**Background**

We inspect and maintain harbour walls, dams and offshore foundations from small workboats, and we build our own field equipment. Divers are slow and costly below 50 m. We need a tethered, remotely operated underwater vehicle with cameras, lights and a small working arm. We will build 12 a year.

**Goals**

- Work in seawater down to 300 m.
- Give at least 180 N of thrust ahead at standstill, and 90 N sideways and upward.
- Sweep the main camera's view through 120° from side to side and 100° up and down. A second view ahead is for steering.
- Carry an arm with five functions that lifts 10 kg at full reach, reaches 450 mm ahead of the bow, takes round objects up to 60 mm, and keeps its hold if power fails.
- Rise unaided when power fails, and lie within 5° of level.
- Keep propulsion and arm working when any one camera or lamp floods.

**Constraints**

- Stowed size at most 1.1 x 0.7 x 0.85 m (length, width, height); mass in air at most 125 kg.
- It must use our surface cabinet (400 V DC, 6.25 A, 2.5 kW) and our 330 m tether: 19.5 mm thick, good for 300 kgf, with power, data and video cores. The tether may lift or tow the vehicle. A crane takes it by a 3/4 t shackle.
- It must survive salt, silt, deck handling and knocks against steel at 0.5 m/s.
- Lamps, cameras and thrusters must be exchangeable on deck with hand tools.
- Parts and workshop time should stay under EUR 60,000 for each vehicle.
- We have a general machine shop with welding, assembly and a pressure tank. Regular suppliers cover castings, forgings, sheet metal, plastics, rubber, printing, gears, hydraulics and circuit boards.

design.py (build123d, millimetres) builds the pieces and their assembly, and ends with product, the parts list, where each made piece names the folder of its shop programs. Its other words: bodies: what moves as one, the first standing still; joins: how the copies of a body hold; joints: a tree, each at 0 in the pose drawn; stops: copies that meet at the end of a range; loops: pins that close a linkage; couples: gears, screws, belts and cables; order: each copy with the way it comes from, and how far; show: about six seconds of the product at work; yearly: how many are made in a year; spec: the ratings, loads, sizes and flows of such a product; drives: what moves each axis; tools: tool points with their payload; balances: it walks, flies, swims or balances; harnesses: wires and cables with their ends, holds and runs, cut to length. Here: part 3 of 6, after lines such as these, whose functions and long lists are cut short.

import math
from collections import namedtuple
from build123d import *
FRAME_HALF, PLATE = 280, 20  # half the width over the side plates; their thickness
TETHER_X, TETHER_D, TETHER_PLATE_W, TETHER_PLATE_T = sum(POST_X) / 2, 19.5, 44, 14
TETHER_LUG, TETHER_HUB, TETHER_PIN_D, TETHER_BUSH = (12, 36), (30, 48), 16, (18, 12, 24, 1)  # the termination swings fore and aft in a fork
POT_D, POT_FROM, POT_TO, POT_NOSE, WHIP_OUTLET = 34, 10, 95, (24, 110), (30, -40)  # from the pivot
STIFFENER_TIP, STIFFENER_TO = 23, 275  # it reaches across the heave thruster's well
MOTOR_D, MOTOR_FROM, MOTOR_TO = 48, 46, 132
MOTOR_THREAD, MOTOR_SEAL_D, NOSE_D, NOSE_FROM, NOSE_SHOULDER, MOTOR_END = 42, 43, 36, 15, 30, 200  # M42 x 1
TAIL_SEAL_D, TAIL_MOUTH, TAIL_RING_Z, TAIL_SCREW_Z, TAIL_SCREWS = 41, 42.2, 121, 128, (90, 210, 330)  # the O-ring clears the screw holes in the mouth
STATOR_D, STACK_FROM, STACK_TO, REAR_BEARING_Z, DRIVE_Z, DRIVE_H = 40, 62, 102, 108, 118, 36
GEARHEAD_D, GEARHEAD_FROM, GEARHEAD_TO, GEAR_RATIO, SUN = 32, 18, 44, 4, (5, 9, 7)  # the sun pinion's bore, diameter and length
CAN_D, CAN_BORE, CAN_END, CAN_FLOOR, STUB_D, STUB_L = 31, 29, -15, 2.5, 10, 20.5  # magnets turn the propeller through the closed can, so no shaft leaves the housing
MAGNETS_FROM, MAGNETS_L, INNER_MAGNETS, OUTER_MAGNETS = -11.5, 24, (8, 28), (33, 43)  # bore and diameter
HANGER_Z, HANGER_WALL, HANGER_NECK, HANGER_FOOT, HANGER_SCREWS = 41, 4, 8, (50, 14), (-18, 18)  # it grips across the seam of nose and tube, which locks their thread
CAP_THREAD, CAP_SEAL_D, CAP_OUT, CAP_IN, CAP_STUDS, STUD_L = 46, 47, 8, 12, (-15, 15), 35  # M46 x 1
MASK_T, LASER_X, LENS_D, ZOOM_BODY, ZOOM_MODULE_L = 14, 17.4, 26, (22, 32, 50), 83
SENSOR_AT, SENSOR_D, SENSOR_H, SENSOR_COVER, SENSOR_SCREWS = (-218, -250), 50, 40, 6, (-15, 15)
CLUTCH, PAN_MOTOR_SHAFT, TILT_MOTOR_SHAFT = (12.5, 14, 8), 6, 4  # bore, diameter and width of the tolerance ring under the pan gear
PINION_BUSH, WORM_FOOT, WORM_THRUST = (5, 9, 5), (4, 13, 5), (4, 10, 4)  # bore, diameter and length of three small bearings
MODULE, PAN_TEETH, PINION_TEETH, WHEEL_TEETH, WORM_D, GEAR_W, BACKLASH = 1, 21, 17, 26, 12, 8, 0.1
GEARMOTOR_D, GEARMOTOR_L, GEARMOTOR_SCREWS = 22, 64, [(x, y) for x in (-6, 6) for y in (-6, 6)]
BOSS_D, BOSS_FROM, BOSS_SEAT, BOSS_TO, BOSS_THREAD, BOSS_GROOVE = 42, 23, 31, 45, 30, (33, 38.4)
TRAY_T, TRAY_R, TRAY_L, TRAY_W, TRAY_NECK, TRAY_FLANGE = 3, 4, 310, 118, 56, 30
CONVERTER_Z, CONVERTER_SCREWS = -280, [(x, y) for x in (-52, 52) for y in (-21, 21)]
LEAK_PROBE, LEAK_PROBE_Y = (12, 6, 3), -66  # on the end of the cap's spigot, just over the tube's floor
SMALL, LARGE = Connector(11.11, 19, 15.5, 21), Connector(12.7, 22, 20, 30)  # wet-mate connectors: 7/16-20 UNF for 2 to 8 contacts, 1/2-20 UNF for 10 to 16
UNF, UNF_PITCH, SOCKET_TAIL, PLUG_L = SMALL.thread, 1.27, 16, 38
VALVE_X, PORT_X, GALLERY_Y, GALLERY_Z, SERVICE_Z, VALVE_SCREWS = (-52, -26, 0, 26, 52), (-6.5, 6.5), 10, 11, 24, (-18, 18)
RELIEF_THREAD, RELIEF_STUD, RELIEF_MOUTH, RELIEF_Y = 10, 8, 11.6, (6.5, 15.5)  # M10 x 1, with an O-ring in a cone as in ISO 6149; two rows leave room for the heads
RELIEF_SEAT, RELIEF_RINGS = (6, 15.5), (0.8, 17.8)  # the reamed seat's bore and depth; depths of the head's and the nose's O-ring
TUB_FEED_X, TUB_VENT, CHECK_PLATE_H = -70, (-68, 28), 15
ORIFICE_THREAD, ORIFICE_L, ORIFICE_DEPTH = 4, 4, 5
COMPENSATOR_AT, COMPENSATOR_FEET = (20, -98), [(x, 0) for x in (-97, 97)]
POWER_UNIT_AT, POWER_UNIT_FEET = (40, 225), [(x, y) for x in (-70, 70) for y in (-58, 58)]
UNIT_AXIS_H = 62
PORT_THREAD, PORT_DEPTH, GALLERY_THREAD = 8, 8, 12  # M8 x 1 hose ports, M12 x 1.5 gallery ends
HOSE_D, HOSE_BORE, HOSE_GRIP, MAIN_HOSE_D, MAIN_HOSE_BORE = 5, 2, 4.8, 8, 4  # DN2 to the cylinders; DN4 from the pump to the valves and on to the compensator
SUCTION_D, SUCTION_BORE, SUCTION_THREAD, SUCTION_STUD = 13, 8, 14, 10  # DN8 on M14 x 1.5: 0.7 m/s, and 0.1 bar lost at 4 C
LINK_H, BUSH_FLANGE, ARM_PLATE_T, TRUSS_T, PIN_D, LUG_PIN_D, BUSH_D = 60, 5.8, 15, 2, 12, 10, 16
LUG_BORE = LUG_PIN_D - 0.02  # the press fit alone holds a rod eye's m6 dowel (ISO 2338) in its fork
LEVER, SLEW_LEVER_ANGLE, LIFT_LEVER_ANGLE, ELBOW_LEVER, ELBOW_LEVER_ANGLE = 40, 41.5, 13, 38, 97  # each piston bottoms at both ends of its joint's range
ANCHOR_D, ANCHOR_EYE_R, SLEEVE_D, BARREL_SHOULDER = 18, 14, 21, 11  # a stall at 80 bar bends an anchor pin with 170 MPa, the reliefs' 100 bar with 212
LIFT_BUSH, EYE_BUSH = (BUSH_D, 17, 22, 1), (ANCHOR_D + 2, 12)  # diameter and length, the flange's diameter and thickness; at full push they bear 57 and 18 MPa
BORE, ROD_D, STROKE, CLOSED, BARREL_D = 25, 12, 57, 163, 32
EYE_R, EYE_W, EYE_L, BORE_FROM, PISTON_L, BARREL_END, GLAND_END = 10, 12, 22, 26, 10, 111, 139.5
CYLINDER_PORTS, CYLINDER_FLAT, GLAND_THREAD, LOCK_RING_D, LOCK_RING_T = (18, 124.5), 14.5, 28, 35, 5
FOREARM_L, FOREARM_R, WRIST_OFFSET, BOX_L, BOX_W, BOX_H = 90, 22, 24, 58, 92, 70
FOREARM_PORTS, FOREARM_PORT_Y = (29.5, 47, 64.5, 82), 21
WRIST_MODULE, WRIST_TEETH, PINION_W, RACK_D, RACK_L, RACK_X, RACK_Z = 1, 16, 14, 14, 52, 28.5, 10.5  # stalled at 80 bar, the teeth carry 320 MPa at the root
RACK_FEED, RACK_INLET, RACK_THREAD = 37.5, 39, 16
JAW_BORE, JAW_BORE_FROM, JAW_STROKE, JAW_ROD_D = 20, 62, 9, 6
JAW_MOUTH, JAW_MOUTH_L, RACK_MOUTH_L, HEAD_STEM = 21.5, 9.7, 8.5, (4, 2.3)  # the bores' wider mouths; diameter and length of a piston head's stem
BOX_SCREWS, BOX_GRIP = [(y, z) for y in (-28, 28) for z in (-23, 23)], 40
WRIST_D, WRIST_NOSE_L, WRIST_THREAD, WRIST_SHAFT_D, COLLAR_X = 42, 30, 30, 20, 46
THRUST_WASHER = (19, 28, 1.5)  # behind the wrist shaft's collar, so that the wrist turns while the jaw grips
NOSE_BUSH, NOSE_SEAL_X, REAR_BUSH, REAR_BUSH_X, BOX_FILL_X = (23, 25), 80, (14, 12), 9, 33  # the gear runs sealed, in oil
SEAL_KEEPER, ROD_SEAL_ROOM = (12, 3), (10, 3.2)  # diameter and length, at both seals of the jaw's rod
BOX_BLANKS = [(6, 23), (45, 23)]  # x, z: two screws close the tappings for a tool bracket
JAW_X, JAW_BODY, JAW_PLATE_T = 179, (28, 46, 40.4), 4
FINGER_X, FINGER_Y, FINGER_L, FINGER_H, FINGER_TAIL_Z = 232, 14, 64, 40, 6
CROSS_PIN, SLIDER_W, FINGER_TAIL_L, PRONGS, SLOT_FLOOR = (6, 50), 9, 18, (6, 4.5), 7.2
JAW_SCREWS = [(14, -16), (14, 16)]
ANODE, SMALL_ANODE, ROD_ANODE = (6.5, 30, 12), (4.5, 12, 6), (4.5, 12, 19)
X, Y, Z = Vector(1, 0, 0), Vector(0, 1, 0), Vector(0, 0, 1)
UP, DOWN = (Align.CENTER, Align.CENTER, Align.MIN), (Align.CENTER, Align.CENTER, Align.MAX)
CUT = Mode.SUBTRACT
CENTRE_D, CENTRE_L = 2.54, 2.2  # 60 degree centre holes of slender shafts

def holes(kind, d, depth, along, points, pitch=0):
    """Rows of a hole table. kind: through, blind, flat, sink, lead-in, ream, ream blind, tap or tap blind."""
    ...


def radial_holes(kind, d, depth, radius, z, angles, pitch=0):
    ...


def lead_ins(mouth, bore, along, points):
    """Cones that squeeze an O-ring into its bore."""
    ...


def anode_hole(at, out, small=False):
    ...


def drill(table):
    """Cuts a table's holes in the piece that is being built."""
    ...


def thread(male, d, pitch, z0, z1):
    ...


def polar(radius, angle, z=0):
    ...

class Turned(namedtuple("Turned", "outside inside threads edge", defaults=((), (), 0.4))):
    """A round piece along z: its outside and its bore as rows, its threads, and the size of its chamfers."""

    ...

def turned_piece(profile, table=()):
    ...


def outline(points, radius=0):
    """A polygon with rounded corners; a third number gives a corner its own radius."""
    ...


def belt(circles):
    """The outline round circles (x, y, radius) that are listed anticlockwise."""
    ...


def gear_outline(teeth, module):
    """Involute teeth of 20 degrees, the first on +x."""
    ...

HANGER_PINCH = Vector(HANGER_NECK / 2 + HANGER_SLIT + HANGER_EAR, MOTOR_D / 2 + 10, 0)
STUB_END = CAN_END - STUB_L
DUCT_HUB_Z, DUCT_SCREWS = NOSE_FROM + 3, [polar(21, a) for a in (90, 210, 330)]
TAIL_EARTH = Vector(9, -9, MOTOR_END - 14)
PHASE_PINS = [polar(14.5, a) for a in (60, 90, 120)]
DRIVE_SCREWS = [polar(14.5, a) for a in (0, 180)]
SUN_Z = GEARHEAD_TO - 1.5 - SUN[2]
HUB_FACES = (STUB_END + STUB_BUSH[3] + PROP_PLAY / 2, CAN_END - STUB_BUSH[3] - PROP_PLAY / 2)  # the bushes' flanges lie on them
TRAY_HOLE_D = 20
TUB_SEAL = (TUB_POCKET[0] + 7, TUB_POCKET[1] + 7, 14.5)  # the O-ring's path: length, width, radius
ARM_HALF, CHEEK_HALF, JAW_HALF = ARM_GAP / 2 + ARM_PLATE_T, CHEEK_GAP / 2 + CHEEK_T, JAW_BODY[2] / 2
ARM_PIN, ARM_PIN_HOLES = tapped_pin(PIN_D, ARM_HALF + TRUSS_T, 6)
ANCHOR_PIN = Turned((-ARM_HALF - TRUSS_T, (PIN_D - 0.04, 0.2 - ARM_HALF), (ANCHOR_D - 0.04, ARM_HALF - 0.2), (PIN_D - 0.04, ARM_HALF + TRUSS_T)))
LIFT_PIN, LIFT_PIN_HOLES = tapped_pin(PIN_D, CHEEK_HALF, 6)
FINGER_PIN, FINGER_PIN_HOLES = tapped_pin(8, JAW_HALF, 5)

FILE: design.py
def make_arm_pin():
    return turned_piece(ARM_PIN, ARM_PIN_HOLES)


def make_anchor_pin():  # its stepped ends bear in the trusses
    return turned_piece(ANCHOR_PIN, ARM_PIN_HOLES)


def make_lift_pin():
    return turned_piece(LIFT_PIN, LIFT_PIN_HOLES)


def make_finger_pin():
    return turned_piece(FINGER_PIN, FINGER_PIN_HOLES)


# A cylinder lies along z from its anchor pin, which lies along y. Its ports face +y.
GLAND_FROM = BORE_FROM + PISTON_L + STROKE
BARREL = Turned(  # a cone of 20 degrees leads the O-rings into the bore
    (-ANCHOR_EYE_R - 0.5, (BARREL_D, BARREL_END)),
    (BORE_FROM, (BORE, BARREL_END - 13), (BORE, BORE + 1.5, BARREL_END - 11), (GLAND_THREAD + 0.4, BARREL_END - 8.5), (GLAND_THREAD, BARREL_END)),
    [thread(False, GLAND_THREAD, 1, BARREL_END - 8.5, BARREL_END)],
)
BARREL_ANODE = ((-CYLINDER_FLAT, 0, CYLINDER_PORTS[0]), -X)
BARREL_HOLES = (
    holes("ream", EYE_BUSH[0], EYE_W, -Y, [(0, EYE_W / 2, 0)])
    + holes("flat", SMALL_ANODE[1] + 0.5, BARREL_D / 2 - CYLINDER_FLAT, X, [(-BARREL_D / 2, 0, CYLINDER_PORTS[0])])
    + anode_hole(*BARREL_ANODE, small=True)
    + holes("flat", 12, BARREL_D / 2 - CYLINDER_FLAT, -Y, [(0, BARREL_D / 2, CYLINDER_PORTS[0])])
    + holes("tap blind", PORT_THREAD, PORT_DEPTH, -Y, [(0, CYLINDER_FLAT, CYLINDER_PORTS[0])], 1)
    + holes("blind", 3, BORE_FROM - CYLINDER_PORTS[0] - 1, -Z, [(0, 5.5, BORE_FROM)])
)


def make_cylinder_barrel():
    with BuildPart() as barrel:
        revolve(BARREL.section(), Axis.Z)
        with BuildSketch(Plane.XZ):  # the eye's flanks run out in the barrel's side
            add(belt([(0, 0, ANCHOR_EYE_R), (0, BARREL_END, 40)]))
        extrude(amount=BARREL_D, both=True, mode=Mode.INTERSECT)
        with Locations([(0, s * (EYE_W + BARREL_D) / 2, BARREL_SHOULDER) for s in (-1, 1)]):
            Box(2 * BARREL_D, BARREL_D, BARREL_D, align=DOWN, mode=CUT)
        drill(BARREL_HOLES)
    return barrel.part


ROD_SEALS, GLAND_SEAL, GLAND_THREAD_END = (132, 136), GLAND_FROM + 2.85, BARREL_END + LOCK_RING_T + 0.5  # rod seal and wiper; the ring in the bore
GLAND = Turned(
    (
        GLAND_FROM, (BORE - 0.05, GLAND_SEAL - 1.35), (BORE - 3.2, GLAND_SEAL + 1.35), (BORE - 0.05, BARREL_END - 8.5),
        (GLAND_THREAD, GLAND_THREAD_END), (GLAND_THREAD - 1.6, GLAND_THREAD_END + 1.5), (BARREL_D, GLAND_END),
    ),
    (GLAND_FROM, (ROD_D + 2, CYLINDER_PORTS[1] + 3), *[row for z in ROD_SEALS for row in ((ROD_D + 0.05, z - 1.3), (ROD_D + 3.2, z + 1.3))], (ROD_D + 0.05, GLAND_END)),
    [thread(True, GLAND_THREAD, 1, BARREL_END - 8.5, GLAND_THREAD_END)],
)
GLAND_HOLES = holes("flat", 12, BARREL_D / 2 - CYLINDER_FLAT, -Y, [(0, BARREL_D / 2, CYLINDER_PORTS[1])]) + holes("tap", PORT_THREAD, 10, -Y, [(0, CYLINDER_FLAT, CYLINDER_PORTS[1])], 1)


def make_cylinder_gland():
    return turned_piece(GLAND, GLAND_HOLES)


LOCK_RING = Turned((0, (LOCK_RING_D, LOCK_RING_T)), (0, (GLAND_THREAD, LOCK_RING_T)), [thread(False, GLAND_THREAD, 1, 0, LOCK_RING_T)])
LOCK_RING_HOLES = radial_holes("blind", 2.5, 2, LOCK_RING_D / 2, LOCK_RING_T / 2, (45, 165, 285))  # for a hook spanner


def make_gland_nut():  # the gland is turned until its port lies right, half a turn at most either way, and this locks it there
    return turned_piece(LOCK_RING, LOCK_RING_HOLES)


ROD_SHOULDER = CLOSED - EYE_L
PISTON_ROD = Turned(
    (
        BORE_FROM, (BORE - 0.08, BORE_FROM + 3.65), (BORE - 3.2, BORE_FROM + 6.35), (BORE - 0.08, BORE_FROM + PISTON_L),
        (ROD_D, ROD_SHOULDER - 1.5), (ROD_D, ROD_D - 1.2, ROD_SHOULDER), (6.3, ROD_SHOULDER + 2), (8, ROD_SHOULDER + 10),
    ),
    (ROD_SHOULDER + 10 - CENTRE_L, (0, CENTRE_D, ROD_SHOULDER + 10)),
    [thread(True, 8, 1.25, ROD_SHOULDER + 2, ROD_SHOULDER + 10)],
)


def make_piston_rod():
    return turned_piece(PISTON_ROD)


ROD_EYE_HOLES = holes("ream", LUG_PIN_D + 0.03, EYE_W, -Y, [(0, EYE_W / 2, 0)]) + holes("tap blind", 8, 11.7, Z, [(0, 0, -EYE_L)])


def make_rod_eye():  # turns on a plain dowel, which is pressed into both lugs of its fork
    with BuildPart() as eye:
        with BuildSketch(Plane.XZ):
            add(belt([(0, 0, EYE_R), (0, -EYE_L, EYE_W / 2 + 0.5)]))
            split(bisect_by=Plane.XZ.offset(EYE_L), keep=Keep.BOTTOM)
        extrude(amount=EYE_W / 2, both=True)
        drill(ROD_EYE_HOLES)
    return eye.part


# The forearm lies along x from the elbow pin. Its first two ports feed the wrist's rack, the others the jaw's piston.
FOREARM_BACK, ELBOW_FORK = BOX_W - FOREARM_R, [(-11, -2 * FOREARM_R), (13, 10)]  # the fork's floors: x, and the y at which each begins
ELBOW_LUG, FOREARM_ANODE = polar(ELBOW_LEVER, ELBOW_LEVER_ANGLE), ((58, 48, -LINK_H / 2), -Z)
FEED_Y = (WRIST_OFFSET + RACK_FEED, WRIST_OFFSET - RACK_FEED)
FOREARM_HOLES = (
    holes("ream", BUSH_D, LINK_H, -Z, [(0, 0, LINK_H / 2)])
    + holes("ream", LUG_BORE, LINK_H, -Z, [ELBOW_LUG + Z * LINK_H / 2])
    + anode_hole(*FOREARM_ANODE)
    + holes("flat", 26, 1.6, -X, [(FOREARM_L, WRIST_OFFSET, 0)])  # O-ring seat
    + holes("flat", JAW_MOUTH, JAW_MOUTH_L, -X, [(FOREARM_L, WRIST_OFFSET, 0)])  # lets the piston's seal pass the port
    + lead_ins(JAW_MOUTH, JAW_BORE, -X, [(FOREARM_L - JAW_MOUTH_L, WRIST_OFFSET, 0)])
    + holes("flat", JAW_BORE - 0.25, FOREARM_L - JAW_BORE_FROM, -X, [(FOREARM_L, WRIST_OFFSET, 0)])
    + holes("ream", JAW_BORE, FOREARM_L - JAW_BORE_FROM - 1, -X, [(FOREARM_L, WRIST_OFFSET, 0)])
    + holes("tap blind", PORT_THREAD, PORT_DEPTH, -Z, [(x, FOREARM_PORT_Y, LINK_H / 2) for x in FOREARM_PORTS], 1)
    + holes("blind", 3, LINK_H / 2 - RACK_Z, -Z, [(x, FOREARM_PORT_Y, LINK_H / 2) for x in FOREARM_PORTS[:2]])
    + holes("blind", 3, LINK_H / 2 - 7, -Z, [(x, FOREARM_PORT_Y, LINK_H / 2) for x in FOREARM_PORTS[2:]])
    + holes("blind", 5, FOREARM_BACK - FOREARM_PORT_Y + 1, -Y, [(FOREARM_PORTS[0], FOREARM_BACK, RACK_Z)])
    + holes("blind", 5, FOREARM_R + FOREARM_PORT_Y + 1, Y, [(FOREARM_PORTS[1], -FOREARM_R, RACK_Z)])
    + [row for x, y in zip(FOREARM_PORTS, FEED_Y) for row in holes("blind", 6, FOREARM_L - x - 1, -X, [(FOREARM_L, y, RACK_Z)])]
    + holes("tap blind", 5, 14, -X, [(FOREARM_L, WRIST_OFFSET + y, z) for y, z in BOX_SCREWS])
)


def make_forearm():
    r = FOREARM_R
    with BuildPart() as link:
        extrude(outline([(-r, -r, r - 0.5), (FOREARM_L, -r), (FOREARM_L, FOREARM_BACK), (18, FOREARM_BACK, 12), (-13, LEVER + 10, 11), (-r, 10, r)]), LINK_H / 2, both=True)
        for floor, start in ELBOW_FORK:  # fork for the elbow rod
            with BuildSketch(Plane.YZ.offset(floor)):
                with Locations((start + BOX_W, 0)):
                    SlotOverall(2 * BOX_W, EYE_W + 1)
            extrude(amount=-2 * r, mode=CUT)
        drill(FOREARM_HOLES)
    return link.part


RACK_MOUTH = [("tap", RACK_THREAD, 7, 1), ("flat", RACK_THREAD - 1, RACK_MOUTH_L, 0), ("flat", RACK_THREAD + 4, 1.2, 0)]  # thread, its drill, and the O-ring's seat
PINION_ROOM, BOX_FILL = (WRIST_TEETH + 2) * WRIST_MODULE + 0.5, Vector(BOX_FILL_X, 0, -BOX_H / 2)
BOX_ANODE = ((14, 14, -BOX_H / 2), -Z)
WRIST_BOX_HOLES = (
    holes("through", 5.5, BOX_GRIP, X, [(0, y, z) for y, z in BOX_SCREWS])
    + holes("flat", 10, BOX_L - BOX_GRIP, -X, [(BOX_L, y, z) for y, z in BOX_SCREWS])
    + holes("ream", RACK_D, BOX_W, -Y, [(RACK_X, BOX_W / 2, RACK_Z)])
    + [row for s in (-1, 1) for kind, d, depth, pitch in RACK_MOUTH for row in holes(kind, d, depth, -s * Y, [(RACK_X, s * BOX_W / 2, RACK_Z)], pitch)]
    + [row for s in (-1, 1) for row in lead_ins(RACK_THREAD - 1, RACK_D, -s * Y, [(RACK_X, s * (BOX_W / 2 - RACK_MOUTH_L), RACK_Z)])]
    + holes("flat", WRIST_THREAD - 1, BOX_L - COLLAR_X + THRUST_WASHER[2], -X, [(BOX_L, 0, 0)])
    + holes("tap", WRIST_THREAD, 10.5, -X, [(BOX_L, 0, 0)], 1)
    + holes("flat", PINION_ROOM, BOX_L - REAR_BUSH_X - REAR_BUSH[1], -X, [(BOX_L, 0, 0)])
    + holes("flat", REAR_BUSH[0] - 0.25, BOX_L - REAR_BUSH_X + 0.6, -X, [(BOX_L, 0, 0)])
    + holes("ream", REAR_BUSH[0], BOX_L - REAR_BUSH_X, -X, [(BOX_L, 0, 0)])
    + holes("through", JAW_ROD_D + 0.1, REAR_BUSH_X, X, [(0, 0, 0)])
    + holes("flat", ROD_SEAL_ROOM[0], SEAL_KEEPER[1] + ROD_SEAL_ROOM[1], X, [(0, 0, 0)])
    + holes("flat", *SEAL_KEEPER, X, [(0, 0, 0)])
    + holes("blind", 3.2, RACK_X - 6, X, [(0, y, RACK_Z) for y in (-RACK_INLET, RACK_INLET)])
    + holes("flat", 10.4, 1.2, X, [(0, y, RACK_Z) for y in (-RACK_FEED, RACK_FEED)])
    + holes("blind", 4, (BOX_H - PINION_ROOM) / 2 + 1, Z, [BOX_FILL])
    + holes("tap blind", PORT_THREAD, PORT_DEPTH, Z, [BOX_FILL], 1)
    + holes("tap blind", 4, 7.1, Y, [(x, -BOX_W / 2, z) for x, z in BOX_BLANKS])
    + anode_hole(*BOX_ANODE, small=True)
)


def make_wrist_box():
    with BuildPart() as box:
        with BuildSketch(Plane.YZ):
            RectangleRounded(BOX_W, BOX_H, 3)
        extrude(amount=BOX_L)
        with BuildSketch(Plane.YZ.offset(BOX_L)):  # groove for the nose's O-ring
            Circle(BOSS_GROOVE[1] / 2)
            Circle(BOSS_GROOVE[0] / 2, mode=CUT)
        extrude(amount=-1.6, mode=CUT)
        drill(WRIST_BOX_HOLES)
    return box.part


RACK_PITCH_LINE, RACK_END, RACK_SEAL, RACK_LAND = RACK_Z - WRIST_TEETH * WRIST_MODULE / 2, 21, 23, RACK_D - 0.06
RACK = Turned((-RACK_END, (RACK_LAND, RACK_END)))
RACK_HOLES = [row for s in (-1, 1) for row in holes("ream blind", HEAD_STEM[0], HEAD_STEM[1] + 0.2, -s * Z, [(0, 0, s * RACK_END)])]
RACK_GAPS = 11


def make_rack_piston():  # its teeth face +x, with a gap in the middle
    m, slope = WRIST_MODULE, math.tan(math.radians(20))
    half = math.pi * m / 4 + BACKLASH / 2
    gap = [(RACK_PITCH_LINE + h, s * (half + h * slope)) for h, s in ((-1.25 * m, -1), (1.25 * m, -1), (1.25 * m, 1), (-1.25 * m, 1))]
    with BuildPart() as rack:
        revolve(RACK.section(), Axis.Z)
        with Locations((RACK_PITCH_LINE + m + RACK_D / 2, 0, 0)):
            Box(RACK_D, RACK_D, RACK_L, mode=CUT)
        with BuildSketch(Plane.XZ):
            with GridLocations(0, math.pi * m, 1, RACK_GAPS):
                Polygon(*gap, align=None)
        extrude(amount=RACK_D, both=True, mode=CUT)
        drill(RACK_HOLES)
    return rack.part


HEAD_LAND = RACK_D - 0.1  # under the rack's size, so that the rack alone bears in the bore
PISTON_HEAD = Turned((RACK_END - HEAD_STEM[1], (HEAD_STEM[0] + 0.02, RACK_END), (HEAD_LAND, RACK_SEAL - 1), (RACK_D - 2.4, RACK_SEAL + 1), (HEAD_LAND, RACK_L / 2)), edge=0.2)


def make_piston_head():  # one enters each end of the rack's bore, so that no O-ring crosses the pinion's window
    return turned_piece(PISTON_HEAD)

RACK_TRAVEL = math.pi * WRIST_TEETH * WRIST_MODULE / 4  # each way, for a quarter turn
RACK_PLUG = Turned(
    (round((RACK_L - BOX_W) / 2 + RACK_TRAVEL, 2), (9, -5.5), (RACK_THREAD, -1.5), (RACK_THREAD - 1.6, 0), (RACK_THREAD + 7, 2.5)),
    threads=[thread(True, RACK_THREAD, 1, -5.5, -1.5)],
)
RACK_PLUG_HOLES = holes("blind", 3, 3, -Z, [(x, 0, 2.5) for x in (-4, 4)])  # for a pin spanner


def make_rack_plug():  # its nose stops the rack
    return turned_piece(RACK_PLUG, RACK_PLUG_HOLES)


# Wrist shaft and nose lie along z from the box's rear face.
PINION_FROM, PINION_TO = RACK_X - PINION_W / 2, RACK_X + PINION_W / 2
JAW_SCREW_X = JAW_X + JAW_BODY[0] / 4 - FOREARM_L
WRIST_SHAFT_FROM, WRIST_SHAFT_END, SHAFT_KEEPER_X = REAR_BUSH_X + 0.5, JAW_X + JAW_BODY[0] - FOREARM_L, JAW_SCREW_X - 7
SHAFT_SEAL_FLOOR = SHAFT_KEEPER_X - ROD_SEAL_ROOM[1]
WRIST_SHAFT = Turned(
    (
        WRIST_SHAFT_FROM, (PIN_D - 0.04, PINION_FROM), ((WRIST_TEETH + 2) * WRIST_MODULE, PINION_TO), (13.2, COLLAR_X + 0.1),
        (THRUST_WASHER[1], COLLAR_X + 3), (WRIST_SHAFT_D - 0.05, WRIST_SHAFT_END),
    ),
    (SHAFT_SEAL_FLOOR, (ROD_SEAL_ROOM[0], SHAFT_KEEPER_X), (SEAL_KEEPER[0], WRIST_SHAFT_END)),
    edge=0.3,
)
WRIST_SHAFT_HOLES = (
    holes("blind", JAW_ROD_D + 0.5, 54, Z, [(0, 0, WRIST_SHAFT_FROM)])
    + holes("blind", JAW_ROD_D + 0.2, 23, -Z, [(0, 0, SHAFT_SEAL_FLOOR)])
    + radial_holes("tap", 5, 5, WRIST_SHAFT_D / 2, JAW_SCREW_X, (90, 270))
)


def make_wrist_shaft():
    with BuildPart() as shaft:
        revolve(WRIST_SHAFT.section(), Axis.Z)
        with Locations((0, 0, PINION_FROM)):
            Cylinder(WRIST_SHAFT_D / 2, PINION_TO - PINION_FROM, align=UP, mode=CUT)
        extrude(Pos(0, 0, PINION_FROM) * gear_outline(WRIST_TEETH, WRIST_MODULE), PINION_TO - PINION_FROM)
        drill(WRIST_SHAFT_HOLES)
    return shaft.part


WRIST_NOSE = Turned(
    (COLLAR_X + 3.1, (WRIST_THREAD, BOX_L - 2), (WRIST_THREAD - 1.6, BOX_L), (WRIST_D, BOX_L + WRIST_NOSE_L)),
    (
        COLLAR_X + 3.1, (NOSE_BUSH[0], COLLAR_X + 3.1 + NOSE_BUSH[1]), (WRIST_SHAFT_D + 0.15, NOSE_SEAL_X - 1.35),
        (WRIST_SHAFT_D + 3.2, NOSE_SEAL_X + 1.35), (WRIST_SHAFT_D + 0.15, BOX_L + WRIST_NOSE_L),
    ),
    [thread(True, WRIST_THREAD, 1, COLLAR_X + 3.1, BOX_L - 2)],
)
WRIST_NOSE_HOLES = radial_holes("blind", 5, 4, WRIST_D / 2, BOX_L + 8, (180,))  # for a hook spanner


def make_wrist_nose():
    return turned_piece(WRIST_NOSE, WRIST_NOSE_HOLES)


KEEPER = Turned((0, (SEAL_KEEPER[0] - 0.04, SEAL_KEEPER[1])), (0, (JAW_ROD_D + 0.2, SEAL_KEEPER[1])), edge=0.1)


def make_seal_keeper():  # closes an O-ring's groove
    return turned_piece(KEEPER)


JAW_PISTON_L = FOREARM_L - JAW_BORE_FROM - JAW_STROKE
JAW_PISTON = Turned((0, (11, 2.5), (JAW_BORE - 0.08, 4.7), (JAW_BORE - 3.2, 7.3), (JAW_BORE - 0.08, 9.5), (11, JAW_PISTON_L)), edge=0.3)
JAW_PISTON_HOLES = holes("tap blind", 6, 11, -Z, [(0, 0, JAW_PISTON_L)])


def make_jaw_piston():
    return turned_piece(JAW_PISTON, JAW_PISTON_HOLES)


CROSS_PIN_X, CROSSHEAD_BACK, JAW_ROD_THREAD = FINGER_X - JAW_STROKE / 2, 18, 9
JAW_ROD_FROM = JAW_BORE_FROM + JAW_PISTON_L - JAW_ROD_THREAD
JAW_ROD_L = CROSS_PIN_X - CROSSHEAD_BACK + JAW_ROD_THREAD - JAW_ROD_FROM
JAW_ROD = Turned((0, (JAW_ROD_D, JAW_ROD_L)), threads=[thread(True, 6, 1, 0, JAW_ROD_THREAD + 1), thread(True, 6, 1, JAW_ROD_L - JAW_ROD_THREAD - 1, JAW_ROD_L)])


def make_jaw_rod():
    return turned_piece(JAW_ROD)


CROSSHEAD_D = 2 * FINGER_TAIL_Z - 1
CROSSHEAD = Turned((-CROSSHEAD_BACK, (CROSSHEAD_D, 6)))
CROSSHEAD_HOLES = holes("tap blind", 6, 10, Z, [(0, 0, -CROSSHEAD_BACK)]) + holes("ream", CROSS_PIN[0] - 0.03, CROSSHEAD_D, -X, [(CROSSHEAD_D / 2, 0, 0)])


def make_crosshead():
    return turned_piece(CROSSHEAD, CROSSHEAD_HOLES)


SLIDER_H = FINGER_H / 2 - FINGER_TAIL_Z
SLIDER_HOLES = holes("ream", CROSS_PIN[0] + 0.03, SLIDER_H, -Z, [(0, 0, SLIDER_H)])


def make_sliding_block():  # turns on the cross pin and bears flat in a finger's slot, with 10 MPa
    with BuildPart() as block:
        with BuildSketch():
            RectangleRounded(SLIDER_W, SLIDER_W, 1)
        extrude(amount=SLIDER_H)
        drill(SLIDER_HOLES)
    return block.part


JAW_ANODE = (Vector(0.75 * JAW_BODY[0], JAW_BODY[1] / 2), Y)
JAW_BODY_HOLES = (
    holes("ream", WRIST_SHAFT_D, JAW_BODY[0], -X, [(JAW_BODY[0], 0, 0)])
    + anode_hole(*JAW_ANODE, small=True)
    + [row for s in (-1, 1) for row in holes("tap blind", 5, 10, -s * Z, [(*p, s * JAW_HALF) for p in JAW_SCREWS])]
    + [row for s in (-1, 1) for kind, d, depth in (("through", 5.5, 14), ("flat", 9.5, 3)) for row in holes(kind, d, depth, -s * Y, [(JAW_BODY[0] / 4, s * JAW_BODY[1] / 2, 0)])]
)


def make_jaw_body():
    with BuildPart() as body:
        with BuildSketch(Plane.YZ):
            RectangleRounded(*JAW_BODY[1:], 2)
        extrude(amount=JAW_BODY[0])
        drill(JAW_BODY_HOLES)
    return body.part


FINGER_PINS = [(FINGER_X - JAW_X, y) for y in (FINGER_Y, -FINGER_Y)]


def make_jaw_plate():
    with BuildPart() as plate:
        with BuildSketch():
            RectangleRounded(FINGER_X - JAW_X + 13, JAW_BODY[1], 6, align=(Align.MIN, Align.CENTER))
            with Locations(JAW_SCREWS + FINGER_PINS):
                Circle(2.65, mode=CUT)
            with Locations((FINGER_X - JAW_X, 0)):  # guides the cross pin against the grip's twist
                SlotCenterToCenter(JAW_STROKE + 1, CROSS_PIN[0] + 0.2, mode=CUT)
        extrude(amount=JAW_PLATE_T)
    return plate.part


TAIL_ANGLE = math.degrees(math.atan2(-FINGER_Y, -JAW_STROKE / 2))  # from the finger's pin to the cross pin, shut
FINGER_HOLES = holes("ream", 8, FINGER_H, Z, [(0, 0, -FINGER_H / 2)])


def make_finger():  # turned over it is the other finger; the two slotted tails pass each other
    shut = 0.1 - FINGER_Y
    with BuildPart() as finger:
        with BuildSketch():
            Circle(8)
            add(outline([(0, 8), (36, 8, 20), (FINGER_L, -4, 8), (FINGER_L, shut), (FINGER_L - 10, shut), (40, -3, 6.5), (29, -3, 6.5), (22, shut + 1), (17, shut + 1), (13, -8, 6.5), (0, -8)]))
        extrude(amount=FINGER_H / 2, both=True)
        with BuildSketch(Plane.XY.offset(FINGER_TAIL_Z)):
            end, back, front = polar(FINGER_TAIL_L, TAIL_ANGLE), polar(SLIDER_W / 2 + PRONGS[0], TAIL_ANGLE - 90), polar(SLIDER_W / 2 + PRONGS[1], TAIL_ANGLE + 90)
            root = front - end * (8 + front.Y) / end.Y
            add(outline([(p.X, p.Y, r) for p, r in ((polar(8, TAIL_ANGLE - 98), 0), (end + back, 1.5), (end + front, 1.5), (root, 2.5))] + [(9.5, -8), (9.5, 0)]))
        extrude(amount=FINGER_H / 2 - FINGER_TAIL_Z)
        with BuildSketch(Plane.XY.offset(FINGER_TAIL_Z)):
            with Locations(end):
                RectangleRounded(2 * (FINGER_TAIL_L - SLOT_FLOOR), SLIDER_W + 0.1, 2.2, rotation=TAIL_ANGLE)
        extrude(amount=FINGER_H, mode=CUT)
        drill(FINGER_HOLES)
    return finger.part


# ======== Bought parts

SCREW_HEADS = {  # diameter, height, key
    "Screw": {2: (3.8, 2, 1.5), 3: (5.5, 3, 2.5), 4: (7, 4, 3), 5: (8.5, 5, 4), 6: (10, 6, 5), 8: (13, 8, 6), 12: (18, 12, 10)},
    "Button screw": {4: (7.6, 2.2, 2.5), 5: (9.5, 2.75, 3), 6: (10.5, 3.3, 4)},
    "Sunk screw": {4: (8.96, 2.48, 2.5), 5: (11.2, 3.1, 3)},
    "Set screw": {3: (3, 0, 1.5), 4: (4, 0, 2), 5: (5, 0, 2.5)},
}
SCREW_STANDARDS = {"Screw": "ISO4762", "Button screw": "ISO7380", "Sunk screw": "ISO10642", "Set screw": "ISO4026"}
BEARINGS = {624: WORM_FOOT, 6201: (12, GEARHEAD_D, 10), 6801: (12, 21, 5), 6803: (17, 26, 5), 6900: (10, 22, 6), 6903: (17, 30, 7)}


def make_screw(kind, d, length):
    head, high, key = SCREW_HEADS[kind][d]
    with BuildPart() as screw:
        Cylinder(d / 2, length, align=DOWN)
        chamfer(screw.edges().sort_by(Axis.Z)[0], 0.1 * d)
        if kind == "Sunk screw":
            Cone(d / 2, head / 2, high, align=DOWN)
        elif high:
            Cylinder(head / 2, high, align=UP)
            fillet(screw.edges().sort_by(Axis.Z)[-1], high * (0.8 if kind == "Button screw" else 0.1))
        with BuildSketch(Plane.XY.offset(screw.part.bounding_box().max.Z)):
            RegularPolygon(key / 2, 6, major_radius=False)
        extrude(amount=-0.4 * d, mode=CUT)
    return screw.part


def make_ring(bore, d, thick):
    with BuildPart() as ring:
        Cylinder(d / 2, thick, align=UP)
        Hole(bore / 2)
    return ring.part


def make_lock_nut(d, flats, hexagon, high):
    with BuildPart() as nut:
        with BuildSketch():
            RegularPolygon(flats / 2, 6, major_radius=False)
        extrude(amount=hexagon)
        Cylinder(0.46 * flats, high, align=UP)
        Hole(d / 2)
    return nut.part


def make_dowel(d, length):
    with BuildPart() as pin:
        Cylinder(d / 2, length, align=UP)
        chamfer(pin.edges().filter_by(GeomType.CIRCLE), 0.1 * d)
    return pin.part


def make_o_ring(bore, cord):
    with BuildPart() as ring:
        Torus((bore + cord) / 2, cord / 2)
    return ring.part


def make_tub_seal():
    with BuildPart() as seal:
        with BuildSketch(mode=Mode.PRIVATE) as path:
            RectangleRounded(*TUB_SEAL)
        with BuildSketch(path.wire() ^ 0):
            Circle(1)
        sweep(path=path.wire())
    return seal.part


def make_bearing_ring(number, outer):
    bore, d, wide = BEARINGS[number]
    race = bore + 0.32 * (d - bore)
    return make_ring(race + 0.5, d, wide) if outer else make_ring(bore, race, wide)


def make_pinion_bush():  # sold 0.03 over its size, for an H7 seat
    bore, d, length = PINION_BUSH
    return turned_piece(Turned((0, (d + 0.03, length)), (0, (bore, length)), edge=0.3))


def make_tolerance_ring():
    bore, d, wide = CLUTCH
    return make_circlip(bore - 0.04, d + 0.04, wide)


def make_thrust_race(fixed):
    bore, d, high = WORM_THRUST
    return turned_piece(Turned(*(((high - 1, (d, high)), (high - 1, (bore + 0.2, high))) if fixed else ((0, (d - 0.2, high - 1.05)), (0, (bore, high - 1.05)))), edge=0.1))


def make_lip_seal(bore, d, wide):  # drawn as fitted: free, its ribbed jacket is 0.3 over the seat and its lip 1 under the shaft
    r, room = bore / 2, (d - bore) / 2
    section = [(1, 0), (1, 1), (0.75, 1), (0.72, 0.3), (0.4, 0.3), (0.45, 0.95), (0.25, 0.95), (0, 0.72), (0.25, 0.28), (0.25, 0)]
    with BuildPart() as seal:
        revolve(Plane.XZ * outline([(r + a * room, b * wide) for a, b in section]), Axis.Z)
    return seal.part


def make_circlip(bore, d, thick):
    with BuildPart() as clip:
        add(make_ring(bore, d, thick))
        Box(d, 3, thick, align=(Align.MIN, Align.CENTER, Align.MIN), mode=CUT)
    return clip.part


def make_barrel_nut():
    with BuildPart() as nut:
        Cylinder(5, PLATE)
        Cylinder(3, 12, rotation=(0, 90, 0), mode=CUT)
        with Locations((0, 0, PLATE / 2)):
            Box(12, 1.5, 3, mode=CUT)
    return nut.part


def make_standoff(length):
    with BuildPart() as post:
        with BuildSketch():
            RegularPolygon(2.75, 6, major_radius=False)
        extrude(amount=length)
        Cylinder(1.5, 6, align=DOWN)
        with Locations((0, 0, length)):
            Cylinder(1.5, 6.5, align=DOWN, mode=CUT)
    return post.part


def make_bulkhead_socket(size):
    with BuildPart() as socket:
        revolve(Turned((-SOCKET_TAIL, (size.thread, 0), (size.body, 18))).section(), Axis.Z)
        with BuildSketch():
            RegularPolygon(size.flats / 2, 6, major_radius=False)
        extrude(amount=6)
    return socket.part


def make_cable_plug(size):
    with BuildPart() as plug:
        revolve(Turned((7, (size.sleeve, 29), (size.body - 0.5, size.body - 4.5, PLUG_L)), (7, (size.body, 18)), edge=1).section(), Axis.Z)
        with PolarLocations(size.sleeve / 2 + 0.7, 8, 22.5):  # flutes of the locking sleeve
            Cylinder(1.5, PLUG_L, align=UP, mode=CUT)
    return plug.part


def make_port_plug(d, length, head, high):
    with BuildPart() as plug:
        revolve(Turned((-length, (d, 0), (head, high))).section(), Axis.Z)
        with BuildSketch(Plane.XY.offset(high)):
            RegularPolygon(d / 4, 6)
        extrude(amount=-high, mode=CUT)
    return plug.part


FITTING_L, ELBOW_H, ELBOW_L, FITTING_THREAD = 24, 7, 28, 6


def make_hose_fitting():
    with BuildPart() as fitting:
        revolve(Turned((-FITTING_THREAD, (PORT_THREAD, 0), (6, 8), (8, FITTING_L))).section(), Axis.Z)
        with BuildSketch():
            RegularPolygon(5, 6, major_radius=False)
        extrude(amount=5)
        Hole(HOSE_BORE / 2)
    return fitting.part


def make_hose_elbow(d=HOSE_D, bore=HOSE_BORE):
    with BuildPart() as elbow:
        revolve(Turned((-FITTING_THREAD, (PORT_THREAD, 0), (11, 11.5))).section(), Axis.Z)
        with BuildSketch():
            RegularPolygon(5, 6)
        extrude(amount=14)
        with Locations(Plane((0, 0, ELBOW_H), z_dir=X)):
            add(turned_piece(Turned((0, (bore + 4, 10), (d + 3, ELBOW_L)))))
            Cylinder(bore / 2, ELBOW_L, align=UP, mode=CUT)
        with Locations((0, 0, ELBOW_H + 2.5)):
            Cylinder(bore / 2 + 0.4, ELBOW_L, align=DOWN, mode=CUT)
    return elbow.part


SUCTION_L, SUCTION_ELBOW_H = 40, 11


def make_suction_fitting():
    with BuildPart() as fitting:
        revolve(Turned((-SUCTION_STUD, (SUCTION_THREAD, 0), (SUCTION_D, 12), (SUCTION_D + 4, SUCTION_L))).section(), Axis.Z)
        with BuildSketch():
            RegularPolygon(9.5, 6, major_radius=False)
        extrude(amount=7)
        Hole(SUCTION_BORE / 2)
    return fitting.part


def make_suction_elbow():
    with BuildPart() as elbow:
        revolve(Turned((-SUCTION_STUD, (SUCTION_THREAD, 0), (22, 20))).section(), Axis.Z)
        with BuildSketch():
            RegularPolygon(8.5, 6, major_radius=False)
        extrude(amount=25)
        with Locations(Plane((0, 0, SUCTION_ELBOW_H), z_dir=X)):
            add(turned_piece(Turned((0, (SUCTION_D, 14), (SUCTION_D + 4, SUCTION_L)))))
            Cylinder(SUCTION_BORE / 2, SUCTION_L, align=UP, mode=CUT)
        with Locations((0, 0, SUCTION_ELBOW_H + 5)):
            Cylinder(SUCTION_BORE / 2 + 0.5, SUCTION_L, align=DOWN, mode=CUT)
    return elbow.part


def make_stator():
    with BuildPart() as stator:
        revolve(Turned((STACK_FROM - 4, (36.5, STACK_FROM), (STATOR_D, STACK_TO), (36.5, STACK_TO + 4)), (STACK_FROM - 4, (24.8, STACK_TO + 4)), edge=0.2).section(), Axis.Z)
        with Locations([p + Z * STACK_TO for p in PHASE_PINS]):
            Cylinder(0.8, DRIVE_Z + DRIVE_H - STACK_TO - 1, align=UP)
            Cylinder(1.4, DRIVE_Z + DRIVE_H - STACK_TO - 6, align=UP)  # PTFE sleeves
    return stator.part


def make_rotor():
    return turned_piece(Turned((STACK_FROM, (24, STACK_TO)), (STACK_FROM, (14, STACK_TO))))


def make_gearhead():
    return turned_piece(Turned((GEARHEAD_FROM, (GEARHEAD_D, GEARHEAD_TO)), (GEARHEAD_FROM, (INNER_MAGNETS[0] + 0.05, SUN_Z - 0.5), (SUN[1] + 0.2, GEARHEAD_TO - 1), (27, GEARHEAD_TO))))


def output_section(play=0):
    d = INNER_MAGNETS[0] - play
    with BuildSketch() as section:
        Circle(d / 2)
        with Locations((d - 1, 0)):
            Rectangle(d, d, mode=CUT)
    return section.sketch


def make_gearhead_shaft():
    shoulder = MAGNETS_FROM + MAGNETS_L
    with BuildPart() as shaft:
        revolve(Turned((shoulder, (INNER_MAGNETS[0] - 0.03, SUN_Z - 0.5)), edge=0).section(), Axis.Z)
        extrude(Pos(0, 0, shoulder) * output_section(0.03), -16)
    return shaft.part


def make_inner_magnets():
    with BuildPart() as hub:
        revolve(Turned((0, (INNER_MAGNETS[1], MAGNETS_L))).section(), Axis.Z)
        extrude(output_section(), MAGNETS_L, mode=CUT)
    return hub.part


def make_plain_bush(bore, d, length, flange=0, flange_t=0, over=0.04):
    """Its flange lies on z = 0. For an H7 seat it is sold a little over its size."""
    collar = [(flange, flange_t)] if flange else []
    return turned_piece(Turned((flange_t - length, (d + over, 0), *collar), (flange_t - length, (bore, flange_t)), edge=0.2))


DRIVE_SUPPLY, DRIVE_BUS = Vector(0, 3, DRIVE_H), Vector(0, -12.5, DRIVE_H)  # 10 mm of potting part the two sockets


def make_motor_drive():
    table = holes("through", 3.3, DRIVE_H, Z, DRIVE_SCREWS) + holes("flat", 7, DRIVE_H - 4, -Z, [p + Z * DRIVE_H for p in DRIVE_SCREWS])
    table += holes("flat", 3, DRIVE_H - 5, Z, PHASE_PINS) + holes("through", 1.7, DRIVE_H, Z, PHASE_PINS)
    table += holes("flat", 5, 3, -Z, [p + Z * DRIVE_H for p in PHASE_PINS])  # solder eyes, in wells that are filled with silicone
    with BuildPart() as potting:
        add(turned_piece(Turned((0, (35, DRIVE_H))), table))
        for at, size in ((DRIVE_SUPPLY, (10, 5.8, 9)), (DRIVE_BUS, (6.2, 4.9, 4.5))):
            with Locations(at):
                Box(*size, align=DOWN, mode=CUT)
    return potting.part


def make_gearmotor(shaft_d):
    body = Turned((-GEARMOTOR_L, (20, 8 - GEARMOTOR_L), (GEARMOTOR_D - 0.4, -28), (GEARMOTOR_D, 0), (12, 2)), (-4, (shaft_d + 0.2, 2)))
    return turned_piece(body, holes("flat", 2, 4, -Z, [(*p, 0) for p in GEARMOTOR_SCREWS]))


def make_gearmotor_shaft(d):
    with BuildPart() as shaft:
        revolve(Turned((-4, (d - 0.02, 14))).section(), Axis.Z)
        with Locations((d - 0.5, 0, 5)):
            Box(d, d, 10, align=UP, mode=CUT)
    return shaft.part


def stud_plate():
    with BuildSketch() as plate:
        SlotOverall(38, 20)
        with Locations([(x, 0) for x in CAP_STUDS]):
            Circle(1.6, mode=CUT)
    return plate.sketch


def make_lamp_holder():
    with BuildPart() as holder:
        extrude(stud_plate(), 2)
        Cylinder(9, 10, align=UP)
        drill(holes("flat", 1.5, 6, -Z, [(0, y, 10) for y in (-3.2, 3.2)]))
    return holder.part


def make_halogen_bulb():
    with BuildPart() as bulb:
        with BuildSketch(Plane.XZ):
            with BuildLine():
                Polyline((4, 12), (3.5, 12), (3.5, 24), (0, 27), (0, 0), (6, 0), (6, 10))
                ThreePointArc((6, 10), (16, 21), (20, 36))
                Line((20, 36), (18.5, 36))
                ThreePointArc((18.5, 36), (14.5, 22), (4, 12))
            make_face()
        revolve(axis=Axis.Z)
        with Locations((0, -3.2), (0, 3.2)):
            Cylinder(0.75, 5.5, align=DOWN)
    return bulb.part


def make_navigation_module():
    with BuildPart() as camera:
        extrude(stud_plate(), 2)
        Box(22, 30, 20, align=UP)
        revolve(Turned((20, (14, 36), (22, 46)), (43, (8, 18, 46))).section(), Axis.Z)
    return camera.part


def make_zoom_module():
    with BuildPart() as camera:
        extrude(stud_plate(), 2)
        Box(*ZOOM_BODY, align=UP)
        revolve(Turned((ZOOM_BODY[2], (LENS_D, ZOOM_MODULE_L)), (ZOOM_MODULE_L - 4, (14, 23, ZOOM_MODULE_L))).section(), Axis.Z)
    return camera.part


def make_sensor():
    seam = SENSOR_COVER - SENSOR_H
    with BuildPart() as sensor:
        revolve(Turned((-SENSOR_H - 8, (10, -SENSOR_H), (SENSOR_D, seam), (SENSOR_D - 1.6, seam + 0.8), (SENSOR_D, 0)), edge=1).section(), Axis.Z)
        with Locations((0, 0, -SENSOR_H)):  # the heads of its cover's screws
            with PolarLocations(SENSOR_D / 2 - 5, 6):
                Cylinder(2.75, 3, align=DOWN)
        with BuildSketch(Plane.XY.offset(-SENSOR_H - 3)):
            with PolarLocations(SENSOR_D / 2 - 5, 6):
                RegularPolygon(1.25, 6, major_radius=False)
        extrude(amount=1.5, mode=CUT)
        drill(holes("flat", 6, 10, -Z, [(x, 0, 0) for x in SENSOR_SCREWS]))
    return sensor.part


def make_converter():
    with BuildPart() as brick:
        Box(116, 56, 3, align=UP)
        Box(94, 56, 22, align=UP)
        drill(holes("through", 3.3, 3, Z, [(*p, 0) for p in CONVERTER_SCREWS]))
    return brick.part


def make_leak_probe():
    with BuildPart() as probe:
        Box(*LEAK_PROBE, align=DOWN)
    return probe.part


def make_grommet():
    t = TRAY_T / 2
    return turned_piece(Turned((-t - 2, (TRAY_HOLE_D + 3, -t), (TRAY_HOLE_D, t), (TRAY_HOLE_D + 3, t + 2)), (-t - 2, (TRAY_HOLE_D - 4, t + 2))))


def make_termination():  # its eye lies along x, its pot points forward, and the whip leaves to port
    with BuildPart() as pot:
        with Locations(Plane.XZ):
            add(turned_piece(Turned((POT_FROM, (POT_D, POT_TO), POT_NOSE))))
        with Locations(Plane.YZ):
            Cylinder(TETHER_HUB[0] / 2, TETHER_HUB[1])
            Cylinder(TETHER_BUSH[0] / 2, TETHER_HUB[1], mode=CUT)
        with Locations(Plane((0, WHIP_OUTLET[1], 0), z_dir=X)):
            Cylinder(7, WHIP_OUTLET[0], align=UP)
    return pot.part


def make_bend_stiffener():  # bonded on the pot's nose; it spreads a sideways bend over a radius of 100 or more
    outside = (POT_TO, (POT_D, POT_NOSE[1]), (POT_D, STIFFENER_TIP, STIFFENER_TO))
    return turned_piece(Turned(outside, (POT_TO, POT_NOSE, (TETHER_D + 0.2, STIFFENER_TO)), edge=0))


VALVE_H, VALVE_L, COIL_D, COIL_L = 24, 42, 23, 16
VALVE_PORTS = [Vector(x, 0) for x in PORT_X] + [Vector(0, y) for y in (-GALLERY_Y, GALLERY_Y)]  # A, B, P, T


def make_valve():
    with BuildPart() as valve:
        Box(VALVE_H, VALVE_L, VALVE_H, align=DOWN)
        with Locations(Plane((0, 0, -VALVE_H / 2), z_dir=Y)):  # a coil at each end of the spool
            Cylinder(COIL_D / 2, VALVE_L + 2 * COIL_L)
        drill(holes("through", 3.3, VALVE_H, -Z, [(0, y, 0) for y in VALVE_SCREWS]))
        drill(holes("flat", 3, 4, -Z, VALVE_PORTS))
    return valve.part


def make_holding_valve():  # two seated checks lock the actuator's oil in, and pressure in either line opens the other's
    with BuildPart() as plate:
        Box(VALVE_H, VALVE_L, CHECK_PLATE_H, align=DOWN)
        drill(holes("through", 3.3, CHECK_PLATE_H, -Z, [(0, y, 0) for y in VALVE_SCREWS]))
        drill(holes("through", 3, CHECK_PLATE_H, -Z, VALVE_PORTS))
    return plate.part


def make_orifice(bore):
    with BuildPart() as jet:
        add(make_screw("Set screw", ORIFICE_THREAD, ORIFICE_L))
        Cylinder(0.8, ORIFICE_L - 0.5, align=DOWN, mode=CUT)
        Hole(bore / 2)
    return jet.part


def make_port_relief():
    (bore, seat), ring = RELIEF_SEAT, RELIEF_RINGS[1]
    nose = (-seat - 4, (bore - 0.05, -ring - 0.65), (bore - 1.5, 0.65 - ring), (bore - 0.05, 1 - seat))
    with BuildPart() as cartridge:
        revolve(Turned((*nose, (7, -RELIEF_STUD), (RELIEF_THREAD, -2), (8.2, 0), (14, 5)), edge=0.3).section(), Axis.Z)
        with BuildSketch(Plane.XY.offset(5)):
            RegularPolygon(2.5, 6, major_radius=False)
        extrude(amount=-3, mode=CUT)
    return cartridge.part


FILTER_L, GALLERY_PLUG_L = 56, 10


def make_pressure_filter():
    return turned_piece(Turned((-GALLERY_PLUG_L, (GALLERY_THREAD, 0), (20, FILTER_L)), (-GALLERY_PLUG_L, (3, FILTER_L - 8), (PORT_THREAD, FILTER_L))))


def make_fill_coupling():  # drawn with its cap on
    with BuildPart() as coupling:
        revolve(Turned((-GALLERY_PLUG_L, (GALLERY_THREAD, 0), (14, 18), (20, 37)), (-GALLERY_PLUG_L, (3, 10)), edge=0.6).section(), Axis.Z)
        with BuildSketch():
            RegularPolygon(8.5, 6, major_radius=False)
        extrude(amount=9)
    return coupling.part


COMPENSATOR_HALF, POWER_UNIT_HALF = 85, 140
RETURN_PORT, FEED_PORT = (Vector(x, 0, UNIT_AXIS_H) for x in (COMPENSATOR_HALF, -COMPENSATOR_HALF))
PUMP_OUTLET, PUMP_INLET = Vector(-POWER_UNIT_HALF, 0, UNIT_AXIS_H), Vector(24 - POWER_UNIT_HALF, -35, UNIT_AXIS_H)


def make_compensator():  # along x: the oil comes back at its port end and leaves at the other
    with BuildPart() as unit:
        with Locations(Plane((0, 0, UNIT_AXIS_H), z_dir=X)):
            add(turned_piece(Turned((-COMPENSATOR_HALF, (70, -70), (64, 70), (70, COMPENSATOR_HALF)), edge=2)))
        Box(210, 24, 6, align=UP)
        with Locations((-60, 0), (60, 0)):
            Box(16, 24, UNIT_AXIS_H, align=UP)
        drill(holes("through", 6.6, 6, Z, [(*p, 0) for p in COMPENSATOR_FEET]))
        drill(holes("flat", PORT_THREAD, PORT_DEPTH, -X, [RETURN_PORT]) + holes("flat", SUCTION_THREAD, SUCTION_STUD + 2, X, [FEED_PORT]))
    return unit.part


def make_power_unit():  # along x: the pump to starboard, the oil-filled motor to port
    with BuildPart() as unit:
        with Locations(Plane((0, 0, UNIT_AXIS_H), z_dir=X)):
            add(turned_piece(Turned((-POWER_UNIT_HALF, (66, -90), (100, -78), (92, 126), (100, POWER_UNIT_HALF)), edge=2)))
        with Locations((-70, 0), (70, 0)):
            Box(20, 134, 6, align=UP)
            Box(14, 60, UNIT_AXIS_H, align=UP)
        drill(holes("through", 6.6, 6, Z, [(*p, 0) for p in POWER_UNIT_FEET]))
        with Locations(Plane(PUMP_INLET, z_dir=Y)):
            Cylinder(12, 12, align=UP)
        drill(holes("flat", PORT_THREAD, PORT_DEPTH, X, [PUMP_OUTLET]) + holes("flat", SUCTION_THREAD, SUCTION_STUD + 2, Y, [PUMP_INLET]))
        drill(holes("flat", UNF, SOCKET_TAIL + 1, -X, [(POWER_UNIT_HALF, 0, UNIT_AXIS_H)]))
    return unit.part


def make_window(size):
    return turned_piece(Turned((0, (size.glass_d, size.glass_t)), edge=0.2))


# ======== Where each copy sits, what it moves with, and the order in which it is fitted

PLACES, BODIES, JOINS, JOINTS, STOPS, LOOPS, COUPLES, DRIVES = {}, {"frame": []}, [], [], [], [], [], []


def on(origin, z_dir=Z, x_dir=None):
    return Plane(Vector(origin), x_dir=x_dir, z_dir=z_dir).location


def xyz(v):
    return [round(c, 4) for c in Vector(v)]


class Unit:
    """A sub-assembly. Places and directions are given in its own frame."""

    def __init__(self, name, frame=Location(), body="frame"):
        self.name, self.frame, self.body, self.steps = name, frame, body, []

    def point(self, p):
        return (self.frame * Pos(Vector(p))).position

    def way(self, v):
        return self.point(v) - self.frame.position

    def copy(self, piece, place=Location(), body=None):
        PLACES.setdefault(piece, []).append(self.frame * place)
        name = f"{piece}-{len(PLACES[piece])}"
        BODIES.setdefault(body or self.body, []).append(name)
        return name

    def step(self, copies, way=Z, travel=40, **more):
        self.steps.append({"put": copies, **({"from": xyz(self.way(way)), "travel": travel} if self.steps else {}), **more})

    def lead_in(self, *moves):
        """The last step takes this way, given from its place outward."""
        self.steps[-1] = {"put": self.steps[-1]["put"], "path": [xyz(self.way(move)) for move in moves]}

    def put(self, piece, place=Location(), way=Z, travel=40, body=None, join=None):
        name = self.copy(piece, place, body)
        self.step([name], way, travel)
        if join:
            JOINS.append([name, *join])
        return name

    def put_all(self, piece, points, out, travel=30, x_dir=None):
        names = [self.copy(piece, on(p, out, x_dir)) for p in points]
        self.step(names, out, travel)
        return names

    def screws(self, piece, points, out, washer=None):
        seat = {None: 0, "Washer M6": 1.6, "Pin washer": 1.6, "Wide washer": 4}[washer]
        if washer:
            self.put_all(washer, points, out, 40)
        return self.put_all(piece, [Vector(p) + out * seat for p in points], out, int(piece.rpartition("x")[2]) + 2)

    def radial_screws(self, piece, radius, z, angles):
        for a in angles:
            self.screws(piece, [polar(radius, a, z)], polar(1, a))

    def o_ring(self, size, z, way=Z, travel=20):
        return self.put(f"O-ring {size}", Pos(0, 0, z), way, travel)

    def bearing(self, number, place, way, travel, housing, turning):
        inner, outer = self.copy(f"Bearing {number} inner", place, turning), self.copy(f"Bearing {number} outer", place)
        self.step([inner, outer], way, travel)
        JOINS.append([outer, housing, "press"])
        return inner

    def shaft_bearing(self, number, place, way, shaft):
        inner, outer = self.copy(f"Bearing {number} inner", place), self.copy(f"Bearing {number} outer", place, "frame")
        self.step([inner, outer], way, 25)
        JOINS.append([inner, shaft, "press"])
        return outer

    def sub(self, name, place=Location(), body=None):
        return Unit(f"{self.name} {name}", self.frame * place, body or self.body)

    def fit(self, unit, way=Z, travel=60, **more):
        first = not self.steps
        self.steps.append({"group": unit.name, "steps": unit.steps})
        self.steps.append({"put": ["@" + unit.name], **({} if first else {"from": xyz(self.way(way)), "travel": travel}), **more})

    def joint(self, name, kind, base, moves, at, axis, span=None, **more):
        JOINTS.append({"name": name, "type": kind, "on": base, "moves": moves, "at": xyz(self.point(at)), "axis": xyz(self.way(axis)), **({"range": span} if span else {}), **more})

    def socket(self, at, out, size=SMALL):
        """A bulkhead connector, as a unit whose z points out."""
        socket = self.sub("socket", on(at, out))
        piece, socket.plug = ("Bulkhead socket", "Cable plug") if size == SMALL else ("Large bulkhead socket", "Large cable plug")
        socket.part = self.put(piece, on(at, out), out, SOCKET_TAIL + 2)
        return socket

    def earth_screw(self, at, out):
        self.put("Lock washer", on(at, out), out, 50)
        return self.put("Earth screw", on(Vector(at) + out * 0.5, out), out, 55)

    def anode(self, at, out, piece="Anode"):
        size, screw = {"Anode": (ANODE, "M6x20"), "Small anode": (SMALL_ANODE, "M4x12"), "Rod anode": (ROD_ANODE, "M4x25")}[piece]
        self.put_all(piece, [at], out, 15)
        self.screws(f"Button screw {screw}", [Vector(at) + out * size[2]], out)

    def fitting(self, at, out, toward=None, elbow="Hose elbow"):
        """A hose fitting, straight or turned toward a side. Gives the hose's end, which is screwed into it once the hose is through its clamps."""
        name = self.put(elbow if toward else "Hose fitting", on(at, out, toward), out, FITTING_THREAD + 2)
        tip = Vector(at) + (out * ELBOW_H + toward * ELBOW_L if toward else out * FITTING_L)
        return self.hose_end(name, tip, toward or out)

    def hose_end(self, fitting, tip, out):
        return {"on": fitting, "by": "fitting", "at": xyz(self.point(tip)), "out": xyz(self.way(out)), "fitted_in_place": True}


def drive(joint, by, rated, peak, speed, **more):
    DRIVES.append({"joint": joint, "by": by, "rated": rated, "peak": peak, "speed": speed, **more})


def thruster(name, frame, hand="right", hanger="Thruster hanger", duct="Duct"):
    """The hanger's foot lies toward the frame's y. The glue on metal seats is retaining compound."""
    unit, turning, spinning = Unit(f"{name} thruster", frame), f"{name} propeller", f"{name} rotor"
    tube = unit.put("Motor tube")
    stator = unit.put("Stator", travel=80, join=(tube, "glue"))
    nose = unit.sub("nose")
    can = nose.put("Thruster nose")
    gears = nose.sub("gearhead")
    case, output = gears.copy("Gearhead"), gears.copy("Gearhead shaft", body=turning)
    gears.step([case, output])
    inner = gears.put("Inner magnets", Pos(0, 0, MAGNETS_FROM), -Z, 20, turning, (output, "glue"))
    nose.fit(gears, Z, 72)
    JOINS.append([case, can, "glue"])
    nose.o_ring("40x1.5", 48.5)
    spindle = unit.sub("spindle", body=spinning)
    shaft = spindle.put("Rotor shaft")
    rotor = spindle.put("Rotor", travel=60, join=(shaft, "glue"))
    front, rear = spindle.shaft_bearing(6201, Pos(0, 0, GEARHEAD_TO), -Z, shaft), spindle.shaft_bearing(6900, Pos(0, 0, REAR_BEARING_Z), Z, shaft)
    sun = spindle.put("Sun pinion", Pos(0, 0, SUN_Z), -Z, 10, join=(shaft, "press"))
    nose.fit(spindle, Z, 30)
    unit.fit(nose, -Z, 80)  # rotor and rear bearing pass through the stator
    plate = unit.put("Bearing plate", travel=55, join=(tube, "glue"))
    JOINS.extend([[front, can, "glue"], [rear, plate, "glue"]])
    unit.drive = unit.put("Motor drive", Pos(0, 0, DRIVE_Z), join=(stator, "solder"))
    unit.screws("Screw M3x10", [p + Z * (DRIVE_Z + 4) for p in DRIVE_SCREWS], Z)
    tail = unit.sub("tail")
    tail.put("Thruster tail")
    tail.o_ring("38x1.5", TAIL_RING_Z, -Z)
    unit.outlet = tail.socket((0, 0, MOTOR_END), Z)
    unit.earth = tail.earth_screw(TAIL_EARTH, -Z)
    unit.fit(tail, Z, 40)
    unit.radial_screws("Set screw M3x4", MOTOR_D / 2, TAIL_SCREW_Z, TAIL_SCREWS)
    unit.hanger = unit.put(hanger, Pos(0, 0, HANGER_Z), -Z, 90, join=(can, "clamp"))
    unit.screws("Screw M5x16", [HANGER_PINCH + Z * HANGER_Z], X)
    unit.put(duct, way=-Z, travel=70)
    unit.screws("Screw M3x16", [p + Z * DUCT_HUB_Z for p in DUCT_SCREWS], -Z)
    screw = unit.sub("propeller", body=turning)
    blades = screw.put(f"Propeller {hand}")
    outer = screw.put("Outer magnets", Pos(0, 0, MAGNETS_FROM), join=(blades, "glue"))
    for z, out in zip(HUB_FACES, (-Z, Z)):
        screw.put("Propeller bush", on((0, 0, z), out), out, join=(blades, "glue"))
    unit.fit(screw, -Z, 55)
    JOINS.append([outer, inner, "magnet"])
    unit.screws("Button screw M6x10", [(0, 0, STUB_END)], -Z, "Pin washer")
    unit.joint(turning, "hinge", "frame", turning, (0, 0, CAN_END - STUB_L / 2), Z)
    unit.joint(spinning, "hinge", "frame", spinning, (0, 0, GEARHEAD_TO + 5), Z)
    COUPLES.append({"follows": spinning, "drive": turning, "ratio": GEAR_RATIO, "between": [sun, output], "unit": True})
    drive(turning, [stator, rotor], 0.9, 1.5, 13500)  # 0.25 N m x 4 x 0.9, at 9000 rpm / 4
    return unit
